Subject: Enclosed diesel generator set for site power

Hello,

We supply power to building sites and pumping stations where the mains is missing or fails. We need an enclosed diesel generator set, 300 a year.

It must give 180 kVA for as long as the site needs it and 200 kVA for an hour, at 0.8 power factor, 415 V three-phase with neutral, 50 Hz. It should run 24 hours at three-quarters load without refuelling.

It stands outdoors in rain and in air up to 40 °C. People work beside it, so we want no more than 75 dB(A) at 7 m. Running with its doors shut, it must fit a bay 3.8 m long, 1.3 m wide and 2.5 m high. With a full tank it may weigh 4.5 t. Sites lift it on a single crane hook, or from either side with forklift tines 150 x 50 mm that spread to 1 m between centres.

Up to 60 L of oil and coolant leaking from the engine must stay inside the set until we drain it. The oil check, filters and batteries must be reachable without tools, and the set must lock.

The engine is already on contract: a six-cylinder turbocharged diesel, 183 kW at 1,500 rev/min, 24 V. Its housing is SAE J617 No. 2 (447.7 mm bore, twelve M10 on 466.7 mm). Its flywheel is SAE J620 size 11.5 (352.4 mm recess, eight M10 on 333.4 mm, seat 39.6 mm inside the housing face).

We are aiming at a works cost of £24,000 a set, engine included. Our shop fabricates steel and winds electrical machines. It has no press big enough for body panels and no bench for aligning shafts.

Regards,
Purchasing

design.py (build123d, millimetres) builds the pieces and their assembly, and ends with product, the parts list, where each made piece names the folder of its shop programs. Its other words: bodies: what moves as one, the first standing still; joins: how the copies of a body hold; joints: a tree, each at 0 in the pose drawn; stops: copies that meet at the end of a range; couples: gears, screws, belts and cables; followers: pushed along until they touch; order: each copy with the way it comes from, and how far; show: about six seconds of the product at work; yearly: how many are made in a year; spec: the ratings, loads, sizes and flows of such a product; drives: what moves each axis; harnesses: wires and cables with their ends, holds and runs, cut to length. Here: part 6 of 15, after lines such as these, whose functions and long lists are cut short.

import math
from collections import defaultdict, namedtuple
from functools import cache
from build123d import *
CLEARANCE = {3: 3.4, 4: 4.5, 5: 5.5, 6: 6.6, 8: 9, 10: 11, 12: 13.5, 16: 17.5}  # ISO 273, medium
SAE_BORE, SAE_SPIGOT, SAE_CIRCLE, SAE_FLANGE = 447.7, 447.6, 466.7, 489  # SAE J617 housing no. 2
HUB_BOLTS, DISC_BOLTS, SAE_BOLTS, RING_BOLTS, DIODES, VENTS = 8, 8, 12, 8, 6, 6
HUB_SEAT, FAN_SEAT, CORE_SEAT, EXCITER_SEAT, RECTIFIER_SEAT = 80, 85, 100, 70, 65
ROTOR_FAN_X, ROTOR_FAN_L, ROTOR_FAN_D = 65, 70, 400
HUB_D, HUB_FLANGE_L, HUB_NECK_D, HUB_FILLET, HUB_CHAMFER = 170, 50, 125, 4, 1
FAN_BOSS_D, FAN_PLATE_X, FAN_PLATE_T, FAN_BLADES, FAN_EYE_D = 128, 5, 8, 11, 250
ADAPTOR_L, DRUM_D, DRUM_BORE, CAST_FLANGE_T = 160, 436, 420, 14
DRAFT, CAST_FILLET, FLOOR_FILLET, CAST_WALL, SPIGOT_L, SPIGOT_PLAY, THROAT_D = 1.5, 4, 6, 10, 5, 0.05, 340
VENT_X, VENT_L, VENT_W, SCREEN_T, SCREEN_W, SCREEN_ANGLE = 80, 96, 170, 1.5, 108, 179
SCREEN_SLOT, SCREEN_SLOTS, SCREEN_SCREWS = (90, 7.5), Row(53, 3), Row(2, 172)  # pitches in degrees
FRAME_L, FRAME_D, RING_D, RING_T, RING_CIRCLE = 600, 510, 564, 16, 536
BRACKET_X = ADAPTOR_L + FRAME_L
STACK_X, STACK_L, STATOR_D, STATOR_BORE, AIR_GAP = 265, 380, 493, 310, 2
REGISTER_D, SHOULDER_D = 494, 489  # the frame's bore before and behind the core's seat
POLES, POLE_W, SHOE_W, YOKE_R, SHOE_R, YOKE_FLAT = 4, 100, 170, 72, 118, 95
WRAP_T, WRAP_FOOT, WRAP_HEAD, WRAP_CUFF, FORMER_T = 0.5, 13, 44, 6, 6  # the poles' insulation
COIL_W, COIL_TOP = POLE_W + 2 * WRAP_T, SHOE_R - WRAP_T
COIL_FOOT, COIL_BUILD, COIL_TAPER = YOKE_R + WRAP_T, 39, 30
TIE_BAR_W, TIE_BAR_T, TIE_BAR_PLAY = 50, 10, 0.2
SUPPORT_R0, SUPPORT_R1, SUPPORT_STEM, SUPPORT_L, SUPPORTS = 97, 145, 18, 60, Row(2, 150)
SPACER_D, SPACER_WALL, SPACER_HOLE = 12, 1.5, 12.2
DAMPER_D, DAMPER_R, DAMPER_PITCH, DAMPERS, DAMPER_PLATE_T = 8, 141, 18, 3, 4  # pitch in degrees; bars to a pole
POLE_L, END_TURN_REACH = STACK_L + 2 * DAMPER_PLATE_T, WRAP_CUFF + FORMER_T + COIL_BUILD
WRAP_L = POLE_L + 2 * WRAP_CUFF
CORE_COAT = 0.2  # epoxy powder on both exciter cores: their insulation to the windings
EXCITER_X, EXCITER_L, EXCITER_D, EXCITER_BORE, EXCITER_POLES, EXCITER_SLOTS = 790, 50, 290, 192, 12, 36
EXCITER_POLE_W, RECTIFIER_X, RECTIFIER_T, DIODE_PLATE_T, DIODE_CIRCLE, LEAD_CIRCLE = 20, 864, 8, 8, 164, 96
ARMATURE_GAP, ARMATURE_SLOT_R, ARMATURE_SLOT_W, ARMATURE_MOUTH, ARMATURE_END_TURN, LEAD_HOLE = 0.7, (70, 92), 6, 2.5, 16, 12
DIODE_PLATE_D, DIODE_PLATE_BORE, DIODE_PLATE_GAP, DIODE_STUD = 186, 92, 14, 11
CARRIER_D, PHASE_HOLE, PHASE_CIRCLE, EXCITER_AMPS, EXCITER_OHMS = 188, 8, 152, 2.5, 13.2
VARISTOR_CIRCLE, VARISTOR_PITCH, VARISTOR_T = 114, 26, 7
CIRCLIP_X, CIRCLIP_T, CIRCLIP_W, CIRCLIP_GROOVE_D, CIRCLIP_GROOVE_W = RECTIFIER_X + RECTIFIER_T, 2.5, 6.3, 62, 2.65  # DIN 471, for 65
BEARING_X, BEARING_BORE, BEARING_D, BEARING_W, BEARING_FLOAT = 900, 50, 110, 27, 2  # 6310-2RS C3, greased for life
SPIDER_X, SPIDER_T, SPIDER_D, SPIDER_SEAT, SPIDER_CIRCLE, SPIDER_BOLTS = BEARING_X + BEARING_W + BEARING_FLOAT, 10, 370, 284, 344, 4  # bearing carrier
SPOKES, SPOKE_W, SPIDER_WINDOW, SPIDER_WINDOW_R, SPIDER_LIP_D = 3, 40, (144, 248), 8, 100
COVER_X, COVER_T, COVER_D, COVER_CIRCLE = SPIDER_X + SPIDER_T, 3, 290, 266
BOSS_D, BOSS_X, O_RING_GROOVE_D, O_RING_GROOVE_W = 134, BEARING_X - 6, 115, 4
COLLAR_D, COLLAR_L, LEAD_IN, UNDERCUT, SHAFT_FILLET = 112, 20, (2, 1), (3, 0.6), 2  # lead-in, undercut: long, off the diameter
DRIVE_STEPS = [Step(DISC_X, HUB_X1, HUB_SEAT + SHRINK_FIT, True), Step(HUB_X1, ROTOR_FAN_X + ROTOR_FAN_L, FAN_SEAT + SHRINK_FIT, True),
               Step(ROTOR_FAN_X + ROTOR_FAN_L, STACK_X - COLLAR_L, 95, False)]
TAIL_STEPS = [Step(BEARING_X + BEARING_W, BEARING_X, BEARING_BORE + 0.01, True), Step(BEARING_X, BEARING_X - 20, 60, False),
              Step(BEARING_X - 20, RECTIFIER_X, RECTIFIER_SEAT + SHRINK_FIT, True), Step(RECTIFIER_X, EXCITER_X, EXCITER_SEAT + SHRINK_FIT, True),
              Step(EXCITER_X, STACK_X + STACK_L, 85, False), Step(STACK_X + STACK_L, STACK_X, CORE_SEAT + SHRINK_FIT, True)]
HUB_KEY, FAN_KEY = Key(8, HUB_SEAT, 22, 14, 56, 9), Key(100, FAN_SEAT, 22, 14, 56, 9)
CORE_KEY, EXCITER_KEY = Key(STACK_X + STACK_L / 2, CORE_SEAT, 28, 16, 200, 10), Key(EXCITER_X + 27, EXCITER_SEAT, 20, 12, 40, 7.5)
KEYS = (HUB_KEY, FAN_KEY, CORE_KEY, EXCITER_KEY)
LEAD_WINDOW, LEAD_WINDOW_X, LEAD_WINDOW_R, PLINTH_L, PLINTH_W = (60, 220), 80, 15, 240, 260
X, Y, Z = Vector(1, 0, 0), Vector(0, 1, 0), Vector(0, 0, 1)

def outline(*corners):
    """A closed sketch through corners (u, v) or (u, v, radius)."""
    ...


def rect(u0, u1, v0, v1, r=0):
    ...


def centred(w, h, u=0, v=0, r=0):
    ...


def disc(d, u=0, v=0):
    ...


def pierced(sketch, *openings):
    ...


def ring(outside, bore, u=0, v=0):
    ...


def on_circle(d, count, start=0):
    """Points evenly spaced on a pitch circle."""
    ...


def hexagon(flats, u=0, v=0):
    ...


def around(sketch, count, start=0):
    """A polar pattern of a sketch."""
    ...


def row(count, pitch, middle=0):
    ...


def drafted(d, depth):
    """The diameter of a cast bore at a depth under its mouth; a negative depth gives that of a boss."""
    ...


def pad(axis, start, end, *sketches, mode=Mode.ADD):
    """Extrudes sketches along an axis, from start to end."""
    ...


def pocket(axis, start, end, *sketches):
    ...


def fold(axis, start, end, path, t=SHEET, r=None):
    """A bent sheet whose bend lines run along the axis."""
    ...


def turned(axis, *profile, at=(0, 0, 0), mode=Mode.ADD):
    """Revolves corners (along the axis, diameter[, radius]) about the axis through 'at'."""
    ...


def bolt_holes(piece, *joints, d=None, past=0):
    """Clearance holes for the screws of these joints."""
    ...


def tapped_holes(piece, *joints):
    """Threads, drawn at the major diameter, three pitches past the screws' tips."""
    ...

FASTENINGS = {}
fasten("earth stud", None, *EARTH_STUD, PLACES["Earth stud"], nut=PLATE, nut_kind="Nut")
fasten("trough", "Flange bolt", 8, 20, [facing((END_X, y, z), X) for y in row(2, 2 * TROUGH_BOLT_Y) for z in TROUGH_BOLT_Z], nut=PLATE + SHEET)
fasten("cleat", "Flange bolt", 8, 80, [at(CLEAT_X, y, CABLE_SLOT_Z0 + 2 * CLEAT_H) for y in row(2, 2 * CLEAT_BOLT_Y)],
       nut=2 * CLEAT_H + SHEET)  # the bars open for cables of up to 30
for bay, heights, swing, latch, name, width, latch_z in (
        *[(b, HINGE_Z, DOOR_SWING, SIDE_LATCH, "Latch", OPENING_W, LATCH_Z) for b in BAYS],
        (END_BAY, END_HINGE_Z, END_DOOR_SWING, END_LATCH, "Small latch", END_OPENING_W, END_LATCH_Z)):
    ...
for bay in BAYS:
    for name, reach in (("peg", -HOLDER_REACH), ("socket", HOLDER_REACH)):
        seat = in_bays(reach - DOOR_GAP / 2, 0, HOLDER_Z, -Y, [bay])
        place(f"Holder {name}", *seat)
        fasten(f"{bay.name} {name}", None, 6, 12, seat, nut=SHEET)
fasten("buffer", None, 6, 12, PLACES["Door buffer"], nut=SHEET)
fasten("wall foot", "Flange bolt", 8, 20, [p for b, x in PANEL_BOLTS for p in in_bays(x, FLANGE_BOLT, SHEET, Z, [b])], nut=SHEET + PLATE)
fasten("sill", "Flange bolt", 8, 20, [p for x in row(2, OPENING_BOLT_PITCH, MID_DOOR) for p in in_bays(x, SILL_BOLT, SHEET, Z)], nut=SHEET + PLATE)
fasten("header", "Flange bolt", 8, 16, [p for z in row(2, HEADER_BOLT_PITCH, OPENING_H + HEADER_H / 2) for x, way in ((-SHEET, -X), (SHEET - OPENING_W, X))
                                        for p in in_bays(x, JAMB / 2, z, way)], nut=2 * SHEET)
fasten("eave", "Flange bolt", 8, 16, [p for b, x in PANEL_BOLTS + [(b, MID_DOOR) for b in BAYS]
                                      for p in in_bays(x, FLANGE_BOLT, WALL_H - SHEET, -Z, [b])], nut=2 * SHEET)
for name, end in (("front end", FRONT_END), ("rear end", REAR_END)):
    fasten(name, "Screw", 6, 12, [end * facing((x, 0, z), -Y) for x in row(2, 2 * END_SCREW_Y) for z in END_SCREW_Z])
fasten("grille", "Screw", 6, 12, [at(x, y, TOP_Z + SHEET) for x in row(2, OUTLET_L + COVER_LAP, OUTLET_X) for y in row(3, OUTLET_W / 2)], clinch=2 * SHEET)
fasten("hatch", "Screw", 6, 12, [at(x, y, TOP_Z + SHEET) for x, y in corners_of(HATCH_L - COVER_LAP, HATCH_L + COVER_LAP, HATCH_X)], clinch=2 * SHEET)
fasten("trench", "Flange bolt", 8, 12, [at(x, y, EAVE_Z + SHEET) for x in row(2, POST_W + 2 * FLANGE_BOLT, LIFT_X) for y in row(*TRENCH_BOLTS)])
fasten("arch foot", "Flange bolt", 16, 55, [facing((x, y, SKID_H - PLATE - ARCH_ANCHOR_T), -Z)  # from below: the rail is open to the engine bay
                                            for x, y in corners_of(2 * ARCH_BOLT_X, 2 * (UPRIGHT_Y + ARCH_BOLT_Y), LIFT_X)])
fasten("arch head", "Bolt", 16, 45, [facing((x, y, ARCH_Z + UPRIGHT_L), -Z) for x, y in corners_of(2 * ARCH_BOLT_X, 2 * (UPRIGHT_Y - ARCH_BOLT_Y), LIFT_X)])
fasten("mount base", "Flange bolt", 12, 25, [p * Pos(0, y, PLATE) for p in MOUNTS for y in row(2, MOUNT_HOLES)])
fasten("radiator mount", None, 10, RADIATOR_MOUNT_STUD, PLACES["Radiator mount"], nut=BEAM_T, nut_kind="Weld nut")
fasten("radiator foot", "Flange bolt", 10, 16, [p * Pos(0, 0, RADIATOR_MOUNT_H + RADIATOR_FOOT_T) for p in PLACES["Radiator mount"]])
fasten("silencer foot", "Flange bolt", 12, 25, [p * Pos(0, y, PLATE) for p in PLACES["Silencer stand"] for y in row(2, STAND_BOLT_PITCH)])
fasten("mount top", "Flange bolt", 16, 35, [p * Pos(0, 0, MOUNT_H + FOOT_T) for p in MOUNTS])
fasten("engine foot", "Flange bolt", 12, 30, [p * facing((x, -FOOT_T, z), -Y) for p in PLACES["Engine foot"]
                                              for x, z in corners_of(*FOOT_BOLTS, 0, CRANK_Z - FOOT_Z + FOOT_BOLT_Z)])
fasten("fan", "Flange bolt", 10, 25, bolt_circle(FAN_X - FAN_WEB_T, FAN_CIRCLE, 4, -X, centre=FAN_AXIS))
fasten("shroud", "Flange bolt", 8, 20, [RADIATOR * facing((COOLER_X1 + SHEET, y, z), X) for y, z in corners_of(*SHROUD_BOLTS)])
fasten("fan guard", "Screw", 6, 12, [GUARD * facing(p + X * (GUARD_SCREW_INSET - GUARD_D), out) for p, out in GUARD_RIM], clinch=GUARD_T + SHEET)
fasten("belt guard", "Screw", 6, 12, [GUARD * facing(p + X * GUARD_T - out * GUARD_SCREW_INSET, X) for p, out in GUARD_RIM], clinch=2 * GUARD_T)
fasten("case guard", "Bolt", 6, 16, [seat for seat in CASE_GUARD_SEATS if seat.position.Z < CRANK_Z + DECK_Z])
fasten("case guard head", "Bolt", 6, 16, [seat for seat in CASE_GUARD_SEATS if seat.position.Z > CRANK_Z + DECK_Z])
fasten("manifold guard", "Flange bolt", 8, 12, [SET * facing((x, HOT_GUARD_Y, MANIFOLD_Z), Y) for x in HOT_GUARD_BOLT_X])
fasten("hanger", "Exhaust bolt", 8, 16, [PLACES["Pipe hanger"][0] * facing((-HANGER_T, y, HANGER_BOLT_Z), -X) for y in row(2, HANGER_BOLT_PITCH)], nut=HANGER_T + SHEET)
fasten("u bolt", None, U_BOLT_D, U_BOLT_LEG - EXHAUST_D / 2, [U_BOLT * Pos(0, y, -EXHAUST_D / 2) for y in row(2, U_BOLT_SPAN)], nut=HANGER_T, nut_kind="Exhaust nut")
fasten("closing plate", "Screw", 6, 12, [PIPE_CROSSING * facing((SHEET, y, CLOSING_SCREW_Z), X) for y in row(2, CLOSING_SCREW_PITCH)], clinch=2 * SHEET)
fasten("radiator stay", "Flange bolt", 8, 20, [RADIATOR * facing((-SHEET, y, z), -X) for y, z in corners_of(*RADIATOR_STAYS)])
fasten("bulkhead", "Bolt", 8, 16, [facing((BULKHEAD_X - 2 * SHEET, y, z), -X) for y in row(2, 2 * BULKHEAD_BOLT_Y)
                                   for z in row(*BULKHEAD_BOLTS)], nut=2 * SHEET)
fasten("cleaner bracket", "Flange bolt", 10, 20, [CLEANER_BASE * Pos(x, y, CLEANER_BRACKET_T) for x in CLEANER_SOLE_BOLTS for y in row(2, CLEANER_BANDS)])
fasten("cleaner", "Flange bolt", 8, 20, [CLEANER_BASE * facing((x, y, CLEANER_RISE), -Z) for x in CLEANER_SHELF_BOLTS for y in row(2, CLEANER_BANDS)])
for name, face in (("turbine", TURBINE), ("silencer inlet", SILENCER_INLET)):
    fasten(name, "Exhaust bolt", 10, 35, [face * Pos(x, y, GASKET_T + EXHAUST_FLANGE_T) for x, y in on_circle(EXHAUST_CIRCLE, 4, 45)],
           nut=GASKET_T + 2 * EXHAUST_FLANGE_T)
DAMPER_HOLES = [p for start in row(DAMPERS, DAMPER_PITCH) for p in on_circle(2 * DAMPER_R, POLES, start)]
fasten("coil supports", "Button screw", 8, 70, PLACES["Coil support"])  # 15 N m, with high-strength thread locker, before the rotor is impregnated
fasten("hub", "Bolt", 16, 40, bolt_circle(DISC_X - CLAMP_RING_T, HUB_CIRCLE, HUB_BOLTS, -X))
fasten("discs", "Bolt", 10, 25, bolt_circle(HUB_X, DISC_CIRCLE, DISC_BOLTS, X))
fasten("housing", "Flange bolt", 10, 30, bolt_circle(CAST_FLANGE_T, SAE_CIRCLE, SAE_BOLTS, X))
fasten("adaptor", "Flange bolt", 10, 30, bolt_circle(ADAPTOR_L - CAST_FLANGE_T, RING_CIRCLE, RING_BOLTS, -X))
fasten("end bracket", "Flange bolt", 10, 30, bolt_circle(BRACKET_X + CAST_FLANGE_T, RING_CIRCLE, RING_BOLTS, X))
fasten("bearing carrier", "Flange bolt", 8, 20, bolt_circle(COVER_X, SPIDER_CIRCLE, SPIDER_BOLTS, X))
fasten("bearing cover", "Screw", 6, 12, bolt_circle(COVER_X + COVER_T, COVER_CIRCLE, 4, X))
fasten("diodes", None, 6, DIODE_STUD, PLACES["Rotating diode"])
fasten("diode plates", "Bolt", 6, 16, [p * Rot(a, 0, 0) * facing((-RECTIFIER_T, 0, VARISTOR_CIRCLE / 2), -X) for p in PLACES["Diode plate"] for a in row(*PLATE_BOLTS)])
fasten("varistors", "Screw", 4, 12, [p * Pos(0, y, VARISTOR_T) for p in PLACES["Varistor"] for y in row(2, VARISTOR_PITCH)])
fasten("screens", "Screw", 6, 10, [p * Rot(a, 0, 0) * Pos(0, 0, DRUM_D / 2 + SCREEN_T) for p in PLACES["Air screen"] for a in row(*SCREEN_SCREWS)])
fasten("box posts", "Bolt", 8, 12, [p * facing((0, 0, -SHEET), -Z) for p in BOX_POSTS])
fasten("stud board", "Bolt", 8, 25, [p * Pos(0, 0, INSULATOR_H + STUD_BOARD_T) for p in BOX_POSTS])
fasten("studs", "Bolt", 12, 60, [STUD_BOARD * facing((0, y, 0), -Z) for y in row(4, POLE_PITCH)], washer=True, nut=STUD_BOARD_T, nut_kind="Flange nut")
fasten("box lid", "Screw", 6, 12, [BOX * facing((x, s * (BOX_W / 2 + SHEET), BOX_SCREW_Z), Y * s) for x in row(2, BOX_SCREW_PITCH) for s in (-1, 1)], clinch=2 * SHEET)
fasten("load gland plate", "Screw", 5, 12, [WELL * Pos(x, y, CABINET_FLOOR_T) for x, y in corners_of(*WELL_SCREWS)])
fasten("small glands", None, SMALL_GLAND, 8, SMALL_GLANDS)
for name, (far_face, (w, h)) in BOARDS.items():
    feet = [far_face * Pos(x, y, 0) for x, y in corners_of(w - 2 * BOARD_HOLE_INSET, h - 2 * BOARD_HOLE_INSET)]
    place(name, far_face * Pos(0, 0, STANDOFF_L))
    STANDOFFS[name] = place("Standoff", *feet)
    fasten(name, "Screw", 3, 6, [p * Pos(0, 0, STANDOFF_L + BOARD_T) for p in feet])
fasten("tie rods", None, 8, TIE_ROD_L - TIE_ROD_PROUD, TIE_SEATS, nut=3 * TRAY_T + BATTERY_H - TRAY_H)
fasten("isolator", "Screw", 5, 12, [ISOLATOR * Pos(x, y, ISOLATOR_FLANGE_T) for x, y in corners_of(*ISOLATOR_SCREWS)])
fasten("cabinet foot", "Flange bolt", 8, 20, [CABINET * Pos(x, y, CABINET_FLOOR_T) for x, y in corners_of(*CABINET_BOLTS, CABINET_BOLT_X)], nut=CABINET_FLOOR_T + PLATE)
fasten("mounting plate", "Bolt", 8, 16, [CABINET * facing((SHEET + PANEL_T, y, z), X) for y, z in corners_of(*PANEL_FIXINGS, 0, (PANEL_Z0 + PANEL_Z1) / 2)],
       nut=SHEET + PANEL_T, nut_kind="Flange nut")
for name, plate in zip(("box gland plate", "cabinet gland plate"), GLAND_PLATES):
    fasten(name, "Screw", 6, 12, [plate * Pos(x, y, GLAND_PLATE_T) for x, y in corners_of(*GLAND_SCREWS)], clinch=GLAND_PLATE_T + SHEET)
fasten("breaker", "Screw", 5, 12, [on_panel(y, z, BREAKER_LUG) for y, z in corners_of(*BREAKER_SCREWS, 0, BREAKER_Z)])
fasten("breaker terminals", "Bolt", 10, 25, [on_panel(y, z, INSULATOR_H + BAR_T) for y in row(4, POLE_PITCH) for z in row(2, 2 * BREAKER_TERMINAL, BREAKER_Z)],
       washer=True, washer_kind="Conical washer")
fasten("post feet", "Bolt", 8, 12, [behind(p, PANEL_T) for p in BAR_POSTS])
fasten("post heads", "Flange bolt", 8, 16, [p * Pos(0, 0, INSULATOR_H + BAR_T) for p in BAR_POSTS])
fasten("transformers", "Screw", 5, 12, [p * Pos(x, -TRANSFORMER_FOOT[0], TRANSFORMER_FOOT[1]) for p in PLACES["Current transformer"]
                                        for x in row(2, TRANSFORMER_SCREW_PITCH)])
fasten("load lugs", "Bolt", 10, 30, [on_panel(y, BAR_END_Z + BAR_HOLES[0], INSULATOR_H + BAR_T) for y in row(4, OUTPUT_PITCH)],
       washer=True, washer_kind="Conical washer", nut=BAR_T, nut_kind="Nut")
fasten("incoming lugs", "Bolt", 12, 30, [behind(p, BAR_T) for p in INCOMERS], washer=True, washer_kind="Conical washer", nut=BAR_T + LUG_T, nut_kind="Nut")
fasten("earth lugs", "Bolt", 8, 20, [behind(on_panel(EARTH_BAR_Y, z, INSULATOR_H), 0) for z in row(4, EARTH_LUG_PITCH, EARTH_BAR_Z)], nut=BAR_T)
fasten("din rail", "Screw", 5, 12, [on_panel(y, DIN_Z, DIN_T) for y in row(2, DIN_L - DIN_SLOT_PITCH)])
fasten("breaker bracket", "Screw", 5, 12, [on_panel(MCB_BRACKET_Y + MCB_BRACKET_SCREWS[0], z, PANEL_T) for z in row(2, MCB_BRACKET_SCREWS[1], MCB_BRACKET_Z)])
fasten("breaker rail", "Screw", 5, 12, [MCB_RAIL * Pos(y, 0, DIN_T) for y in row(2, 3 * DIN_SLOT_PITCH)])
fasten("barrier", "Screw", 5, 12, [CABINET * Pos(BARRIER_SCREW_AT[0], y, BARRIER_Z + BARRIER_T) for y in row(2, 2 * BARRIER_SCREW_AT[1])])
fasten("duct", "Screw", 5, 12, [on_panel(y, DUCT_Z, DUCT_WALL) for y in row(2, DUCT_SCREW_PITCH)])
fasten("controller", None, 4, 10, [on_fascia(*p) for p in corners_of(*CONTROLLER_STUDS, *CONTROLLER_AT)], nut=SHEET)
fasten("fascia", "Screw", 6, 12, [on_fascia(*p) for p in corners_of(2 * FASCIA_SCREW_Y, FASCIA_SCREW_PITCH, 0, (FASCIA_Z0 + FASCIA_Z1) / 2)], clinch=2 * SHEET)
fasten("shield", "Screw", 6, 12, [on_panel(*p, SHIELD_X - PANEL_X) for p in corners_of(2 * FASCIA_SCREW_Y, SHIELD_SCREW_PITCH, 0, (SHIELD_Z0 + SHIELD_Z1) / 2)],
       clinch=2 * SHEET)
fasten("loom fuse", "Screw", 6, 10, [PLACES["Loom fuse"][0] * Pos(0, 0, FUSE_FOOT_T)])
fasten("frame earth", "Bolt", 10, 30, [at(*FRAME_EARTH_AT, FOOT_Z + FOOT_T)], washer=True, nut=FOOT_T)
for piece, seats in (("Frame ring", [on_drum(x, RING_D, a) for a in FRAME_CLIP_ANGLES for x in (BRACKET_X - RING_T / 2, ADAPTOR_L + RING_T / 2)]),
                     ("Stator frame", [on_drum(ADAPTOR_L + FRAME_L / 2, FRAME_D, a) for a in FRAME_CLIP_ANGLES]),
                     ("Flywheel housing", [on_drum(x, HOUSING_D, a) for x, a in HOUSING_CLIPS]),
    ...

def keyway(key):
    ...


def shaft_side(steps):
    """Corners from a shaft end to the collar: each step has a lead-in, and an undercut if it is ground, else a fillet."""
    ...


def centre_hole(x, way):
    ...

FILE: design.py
def make_rotor_shaft():
    """Hub, fan and cores are keyed and shrunk on; the bearing seat is k5."""
    drive_end = centre_hole(DRIVE_STEPS[0].start, 1) + shaft_side(DRIVE_STEPS)
    tail_end = centre_hole(TAIL_STEPS[0].start, -1) + shaft_side(TAIL_STEPS)
    with BuildPart() as part:
        turned("X", *drive_end, *tail_end[::-1])
        pocket("X", CIRCLIP_X, CIRCLIP_X + CIRCLIP_GROOVE_W, ring(EXCITER_SEAT, CIRCLIP_GROOVE_D))
        for key in KEYS:
            pocket("Z", key.seat / 2 - key.deep, key.seat, centred(key.length, key.w, key.x, 0, key.w / 2))
    return part.part


def parallel_key(key):
    with BuildPart() as part:
        pad("Z", 0, key.h, centred(key.length, key.w, r=key.w / 2))
    return part.part


def make_shaft_key():
    return parallel_key(HUB_KEY)


def make_core_key():
    return parallel_key(CORE_KEY)


def make_exciter_key():
    return parallel_key(EXCITER_KEY)


def fan_wheel(stock=0):
    """Boss, back plate and radial blades, drafted from the plate's back."""
    front, blade_h = FAN_PLATE_X + FAN_PLATE_T, ROTOR_FAN_L - FAN_PLATE_X - FAN_PLATE_T
    rim, top = ROTOR_FAN_D + 2 * stock, ROTOR_FAN_L + stock
    turned("X", (-stock, 0), (-stock, drafted(FAN_BOSS_D, FAN_PLATE_X + stock)), (FAN_PLATE_X, FAN_BOSS_D, 3), (FAN_PLATE_X, rim),
           (front, drafted(rim, FAN_PLATE_T)), (front, FAN_BOSS_D, 8), (top, drafted(FAN_BOSS_D, top - front)), (top, 0))
    blade = rect(FAN_EYE_D / 2, ROTOR_FAN_D / 2 - 5, -FAN_PLATE_T / 2, FAN_PLATE_T / 2)
    extrude([Plane.YZ.offset(front).location * s for s in around(blade, FAN_BLADES)], amount=blade_h, taper=DRAFT)
    fillet(edges().filter_by(GeomType.LINE).filter_by_position(Axis.X, front - 0.01, front + 0.01), 3)


def make_rotor_fan():
    with BuildPart() as part:
        fan_wheel()
        turned("X", (0, 0), (0, FAN_SEAT), (ROTOR_FAN_L - HUB_CHAMFER, FAN_SEAT), (ROTOR_FAN_L, FAN_SEAT + 2 * HUB_CHAMFER), (ROTOR_FAN_L, 0), mode=Mode.SUBTRACT)
        pocket("X", 0, ROTOR_FAN_L, keyway(FAN_KEY))
    return part.part


def pole_wheel(length, bore, inset=0):
    """Four poles with their shoes; 'inset' narrows the poles."""
    pole, shoe, far, flat = POLE_W / 2 - inset, SHOE_W / 2, STATOR_BORE / 2, YOKE_FLAT * math.sqrt(2) - YOKE_R
    flank = [(YOKE_R, flat), (YOKE_R, pole), (SHOE_R, pole), (SHOE_R, shoe), (far, shoe)]
    pad("X", 0, length, ring(STATOR_BORE - 2 * AIR_GAP, bore))
    pocket("X", 0, length, *around(outline(*flank, (far, far), *[p[::-1] for p in flank[::-1]]), POLES))
    pocket("X", 0, length, *[disc(DAMPER_D + 0.2, *p) for p in DAMPER_HOLES])
    pocket("X", 0, length, *around(centred(TIE_BAR_T + TIE_BAR_PLAY, TIE_BAR_W + TIE_BAR_PLAY, COIL_TOP + FORMER_T + TIE_BAR_T / 2), POLES))


def rotor_stack(bore):
    with BuildPart() as part:
        pole_wheel(STACK_L, bore)
        pocket("X", 0, STACK_L, keyway(CORE_KEY))
    return part.part


def make_rotor_core():
    with BuildPart() as part:
        add(rotor_stack(CORE_SEAT))
        tapped_holes("Rotor core", "coil supports")
    return part.part


def make_damper_plate():
    """Shorts the damper bars, and presses the sheets together."""
    with BuildPart() as part:
        pole_wheel(DAMPER_PLATE_T, COLLAR_D + 6, 3)
    return part.part


def make_damper_bar():
    half = STACK_L / 2 + DAMPER_PLATE_T + 3
    with BuildPart() as part:
        pad("X", -half, half, disc(DAMPER_D))
    return part.part


def make_pole_wrap():
    """Aramid paper between a coil's side and the yoke, the pole and its shoe; its cuffs stand out past the damper plates."""
    with BuildPart() as part:
        fold("X", *row(2, WRAP_L), [(WRAP_HEAD, SHOE_R), (0, SHOE_R), (0, YOKE_R), (WRAP_FOOT, YOKE_R)], WRAP_T)
    return part.part


FORMER_H, FORMER_L = COIL_TOP + FORMER_T - COIL_FOOT, COIL_W - 2 * FORMER_T
FORMER_SECTION = [(0, 0), (END_TURN_REACH, 0), (END_TURN_REACH, FORMER_T), (WRAP_CUFF + FORMER_T, FORMER_T), (WRAP_CUFF + FORMER_T, FORMER_H), (0, FORMER_H)]


def make_pole_end_former():
    """The coil's end is wound on one leg, and is thrown against the other."""
    with BuildPart() as part:
        pad("Y", *row(2, FORMER_L), outline(*FORMER_SECTION))
    return part.part


def make_end_turn_bar():
    """It passes through a pole's shoe and backs both formers: 5.3 kN at each end at 120% speed, 210 MPa."""
    with BuildPart() as part:
        pad("X", *row(2, POLE_L + 2 * END_TURN_REACH), centred(TIE_BAR_W, TIE_BAR_T))
    return part.part


def support_section():
    """Its flanks lie on two neighbouring coils; its stem keeps them off the spacer."""
    top, stem, high = SUPPORT_R1 - (COIL_W / 2 + COIL_BUILD) * math.sqrt(2), SUPPORT_STEM / 2, SUPPORT_R1 - SUPPORT_R0
    side = [(stem, -high), (stem, stem - top), (top, 0)]
    return [*side, *[(-y, z) for y, z in side[::-1]]]


def make_coil_support():
    """Two to a gap, bedded on the coils in resin. Each takes 6.2 kN at 120% speed and none of the screw's preload:
    7 MPa on its flanks, 47 under the screw's flange."""
    with BuildPart() as part:
        pad("X", -SUPPORT_L / 2, SUPPORT_L / 2, outline(*support_section()))
        pocket("Z", SUPPORT_R0 - SUPPORT_R1, 0, disc(SPACER_HOLE))
    return part.part


def make_support_spacer():
    """It passes through the support: the screw draws it onto the yoke with 10 kN, 200 MPa, and the head lies 3.6 inside the poles."""
    with BuildPart() as part:
        pad("Z", 0, SUPPORT_R1 - YOKE_FLAT, ring(SPACER_D, SPACER_D - 2 * SPACER_WALL))
    return part.part


def coil_turn(pole_l, pole_w, build, r):
    """The room of a coil round a pole; the former's corners have radius r."""
    return pierced(centred(pole_l + 2 * (r + build), pole_w + 2 * build, r=r + build), centred(pole_l + 2 * r, pole_w, r=r))


def make_field_coil():
    """Each layer is a turn shorter than the last, to clear the supports' stems."""
    with BuildPart() as part:
        pad("Z", COIL_FOOT, COIL_TOP, coil_turn(WRAP_L, COIL_W, COIL_BUILD, FORMER_T))
        chamfer(part.faces().sort_by(Axis.Z)[0].outer_wire().edges(), COIL_TAPER)
        pocket("X", *row(2, WRAP_L), *[centred(COIL_W + 2 * WRAP_T, 2 * WRAP_T, 0, z) for z in (COIL_FOOT, COIL_TOP)])  # clears the wraps' folds
    return part.part


def armature_slots(coat=0):
    return around(rect(ARMATURE_SLOT_R[0] + coat, ARMATURE_SLOT_R[1] - coat, *row(2, ARMATURE_SLOT_W - 2 * coat)), EXCITER_SLOTS)


def make_exciter_armature_core(bore=EXCITER_SEAT):
    with BuildPart() as part:
        pad("X", 0, EXCITER_L, ring(EXCITER_BORE - 2 * ARMATURE_GAP, bore))
        pocket("X", 0, EXCITER_L, *armature_slots())
        pocket("X", 0, EXCITER_L, *around(rect(ARMATURE_SLOT_R[1], EXCITER_BORE / 2, *row(2, ARMATURE_MOUTH)), EXCITER_SLOTS))
        pocket("X", 0, EXCITER_L, keyway(EXCITER_KEY), *[disc(LEAD_HOLE, *p) for p in on_circle(LEAD_CIRCLE, DIODES)])  # for air and the field's leads
    return part.part


def make_exciter_armature_winding():
    cuff, end_turns = 3, ring(2 * ARMATURE_SLOT_R[1] + 3, 2 * ARMATURE_SLOT_R[0] - 6)
    with BuildPart() as part:
        pad("X", -ARMATURE_END_TURN, -cuff, end_turns)
        pad("X", -cuff, EXCITER_L + cuff, *armature_slots(CORE_COAT))
        pad("X", EXCITER_L + cuff, EXCITER_L + ARMATURE_END_TURN, end_turns)
    return part.part


def make_rectifier_carrier():
    with BuildPart() as part:
        pad("X", 0, RECTIFIER_T, ring(CARRIER_D, RECTIFIER_SEAT))
        pocket("X", 0, RECTIFIER_T, *[disc(PHASE_HOLE, *p) for p in on_circle(PHASE_CIRCLE, DIODES)])
        bolt_holes("Rectifier carrier", "diodes", "diode plates", past=RECTIFIER_T)
    return part.part


def make_rectifier_circlip():
    outside = CIRCLIP_GROOVE_D + 2 * CIRCLIP_W
    with BuildPart() as part:
        pad("X", 0, CIRCLIP_T, ring(outside, CIRCLIP_GROOVE_D))
        pocket("X", 0, CIRCLIP_T, rect(-2, 2, 0, outside), *[disc(3, y, (CIRCLIP_GROOVE_D + CIRCLIP_W) / 2) for y in row(2, 11)])
    return part.part


def diode_plate_blank():
    far = CARRIER_D / 2
    with BuildPart() as part:
        pad("X", 0, DIODE_PLATE_T, ring(DIODE_PLATE_D, DIODE_PLATE_BORE))
        pocket("X", 0, DIODE_PLATE_T, rect(-far, far, -far, DIODE_PLATE_GAP / 2), *[disc(PHASE_HOLE + 2, *p) for p in on_circle(PHASE_CIRCLE, DIODES)[1:3]])
    return part.part


def make_diode_plate():
    """One for plus and one for minus; each cools three diodes, which screw into it from the bearing's side."""
    with BuildPart() as part:
        add(diode_plate_blank())
        tapped_holes("Diode plate", "diodes", "diode plates")
        bolt_holes("Diode plate", "varistors", d=FASTENINGS["varistors"].d, past=DIODE_PLATE_T)
    return part.part


def make_varistor():
    """It bridges the two plates and clips the field's surges; the sleeves for its screws are its terminals."""
    with BuildPart() as part:
        pad("Z", 0, VARISTOR_T, pierced(rect(-6, 6, -18, 18, 3), *[disc(CLEARANCE[4], 0, y) for y in row(2, VARISTOR_PITCH)]))
        pad("Z", VARISTOR_T, VARISTOR_T + 4, rect(-6, 6, -7, 7, 2))
    return part.part


def make_rotating_diode():
    with BuildPart() as part:
        turned("Z", (-DIODE_STUD, 0), (-DIODE_STUD, 6), (0, 6), (0, 13), (9, 13), (9, 4), (13, 4), (13, 0))
        pad("Z", 0, 4, hexagon(17))
    return part.part


def make_bearing_inner_ring():
    with BuildPart() as part:
        pad("Z", 0, BEARING_W, ring(69.2, BEARING_BORE))
    return part.part


def make_bearing_outer_ring():
    with BuildPart() as part:
        pad("Z", 0, BEARING_W, ring(BEARING_D, 69.8))
    return part.part


def make_bearing_o_ring():
    with BuildPart() as part:
        Torus(BEARING_D / 2 + 1.5, 1.5)
    return part.part


def drum_vents():
    vent = Pos(0, 0, DRUM_D / 2 + 10) * centred(VENT_L, VENT_W, VENT_X, 0, 15)
    extrude([Rot(360 * k / VENTS, 0, 0) * vent for k in range(VENTS)], amount=-55, mode=Mode.SUBTRACT)


def spigot(x, way, d):
    """Corners from the root of a spigot to its chamfered tip."""
    return [(x, d), (x + way * (SPIGOT_L - 1), d), (x + way * SPIGOT_L, d - 2)]


def adaptor_inside():
    """As cast: the fan's chamber, and the throat by which air comes from the stator."""
    floor = ADAPTOR_L - CAST_WALL
    return [(-SPIGOT_L, DRUM_BORE), (floor, drafted(DRUM_BORE, floor + SPIGOT_L), FLOOR_FILLET), (floor, THROAT_D, CAST_FILLET),
            (ADAPTOR_L + SPIGOT_L, drafted(THROAT_D, CAST_WALL + SPIGOT_L))]


def make_adaptor():
    back = ADAPTOR_L - CAST_FLANGE_T
    with BuildPart() as part:
        turned("X", *spigot(0, -1, SAE_SPIGOT)[::-1], (0, SAE_FLANGE), (CAST_FLANGE_T, SAE_FLANGE), (CAST_FLANGE_T, DRUM_D, CAST_FILLET),
               (back, DRUM_D, CAST_FILLET), (back, RING_D), (ADAPTOR_L, RING_D), *spigot(ADAPTOR_L, 1, REGISTER_D - SPIGOT_PLAY), *adaptor_inside()[::-1])
        drum_vents()
        bolt_holes("Adaptor", "housing", "adaptor")
        tapped_holes("Adaptor", "screens")
    return part.part


BRACKET_L, BRACKET_SEAT = SPIDER_X - BRACKET_X, EXCITER_X - BRACKET_X
SPIDER_BOSS, SPIDER_GROOVE = BOSS_X - SPIDER_X, BEARING_X + BEARING_W / 2 - SPIDER_X


def bracket_inside(stock=0):
    """From the mouth inward: the drum, and the ring that seats the exciter's field and is open at the back."""
    floor, rim, shoulder, register = BRACKET_L - CAST_WALL, BRACKET_SEAT - stock, BRACKET_SEAT + EXCITER_L, BRACKET_L - SPIGOT_L - 1
    outside, inside = EXCITER_D + 18, EXCITER_D - 10
    bore = ([(x, drafted(inside, x - shoulder)) for x in (rim, BRACKET_L + stock)] if stock else
            [(rim, EXCITER_D + 2), (rim + 2, EXCITER_D), (shoulder, EXCITER_D), (shoulder, inside),
             (register, drafted(inside, register - shoulder)), (register, SPIDER_SEAT), (BRACKET_L, SPIDER_SEAT)])
    return [(-SPIGOT_L, DRUM_BORE), (floor, drafted(DRUM_BORE, floor + SPIGOT_L), FLOOR_FILLET), (floor, drafted(outside, BRACKET_SEAT - floor), CAST_FILLET),
            (rim, drafted(outside, stock)), *bore]


def make_end_bracket():
    with BuildPart() as part:
        turned("X", *spigot(0, -1, REGISTER_D - SPIGOT_PLAY)[::-1], (0, RING_D), (CAST_FLANGE_T, RING_D), (CAST_FLANGE_T, DRUM_D, CAST_FILLET),
               (BRACKET_L, DRUM_D), *bracket_inside()[::-1])
        chamfer(part.faces().sort_by(Axis.X)[-1].outer_wire().edges(), CAST_FILLET)
        drum_vents()
        bolt_holes("End bracket", "end bracket")
        tapped_holes("End bracket", "screens", "bearing carrier")
    return part.part


def spider_windows():
    """Cast between the spokes: a socket spanner passes straight onto each diode."""
    with BuildSketch(mode=Mode.PRIVATE) as windows:
        add(ring(*SPIDER_WINDOW[::-1]))
        add(around(rect(0, SPIDER_D, *row(2, SPOKE_W)), SPOKES), mode=Mode.SUBTRACT)
        fillet(windows.vertices(), SPIDER_WINDOW_R)
    extrude([Plane.YZ.offset(SPIDER_T + SPIGOT_L) * window for window in windows.faces()], amount=SPIDER_T + 3 * SPIGOT_L, dir=-X, taper=-DRAFT, mode=Mode.SUBTRACT)


def make_bearing_carrier():
    """With the rotor resting on shims it draws off in 35, and lays bearing and rectifier open; the end bracket stays on."""
    with BuildPart() as part:
        turned("X", *spigot(0, -1, SPIDER_SEAT - SPIGOT_PLAY)[::-1], (0, SPIDER_D), (SPIDER_T, SPIDER_D), (SPIDER_T, SPIDER_LIP_D), (0, SPIDER_LIP_D), (0, BEARING_D),
               (SPIDER_BOSS + 2, BEARING_D), (SPIDER_BOSS, BEARING_D + 2), (SPIDER_BOSS, drafted(BOSS_D, -SPIDER_BOSS - SPIGOT_L)), (-SPIGOT_L, BOSS_D, CAST_FILLET))
        pocket("X", *row(2, O_RING_GROOVE_W, SPIDER_GROOVE), disc(O_RING_GROOVE_D))
        spider_windows()
        bolt_holes("Bearing carrier", "bearing carrier")
        bolt_holes("Bearing carrier", "bearing cover", d=FASTENINGS["bearing cover"].d, past=SPIDER_T)
    return part.part


def make_bearing_cover():
    with BuildPart() as part:
        pad("X", 0, COVER_T, disc(COVER_D))
        bolt_holes("Bearing cover", "bearing cover")
    return part.part


def make_air_screen():
    half, radius = SCREEN_W / 2, DRUM_D / 2
    with BuildPart() as part:
        revolve(Rot(90 - SCREEN_ANGLE / 2, 0, 0) * rect(-half, half, radius, radius + SCREEN_T), Axis.X, SCREEN_ANGLE)
        extrude([Rot(a, 0, 0) * Pos(0, 0, radius - 2) * centred(*SCREEN_SLOT) for a in row(*SCREEN_SLOTS)], amount=5, mode=Mode.SUBTRACT)
        bolt_holes("Air screen", "screens")
    return part.part


def lead_window(x):
    return centred(*LEAD_WINDOW, x + LEAD_WINDOW_X, 0, LEAD_WINDOW_R)
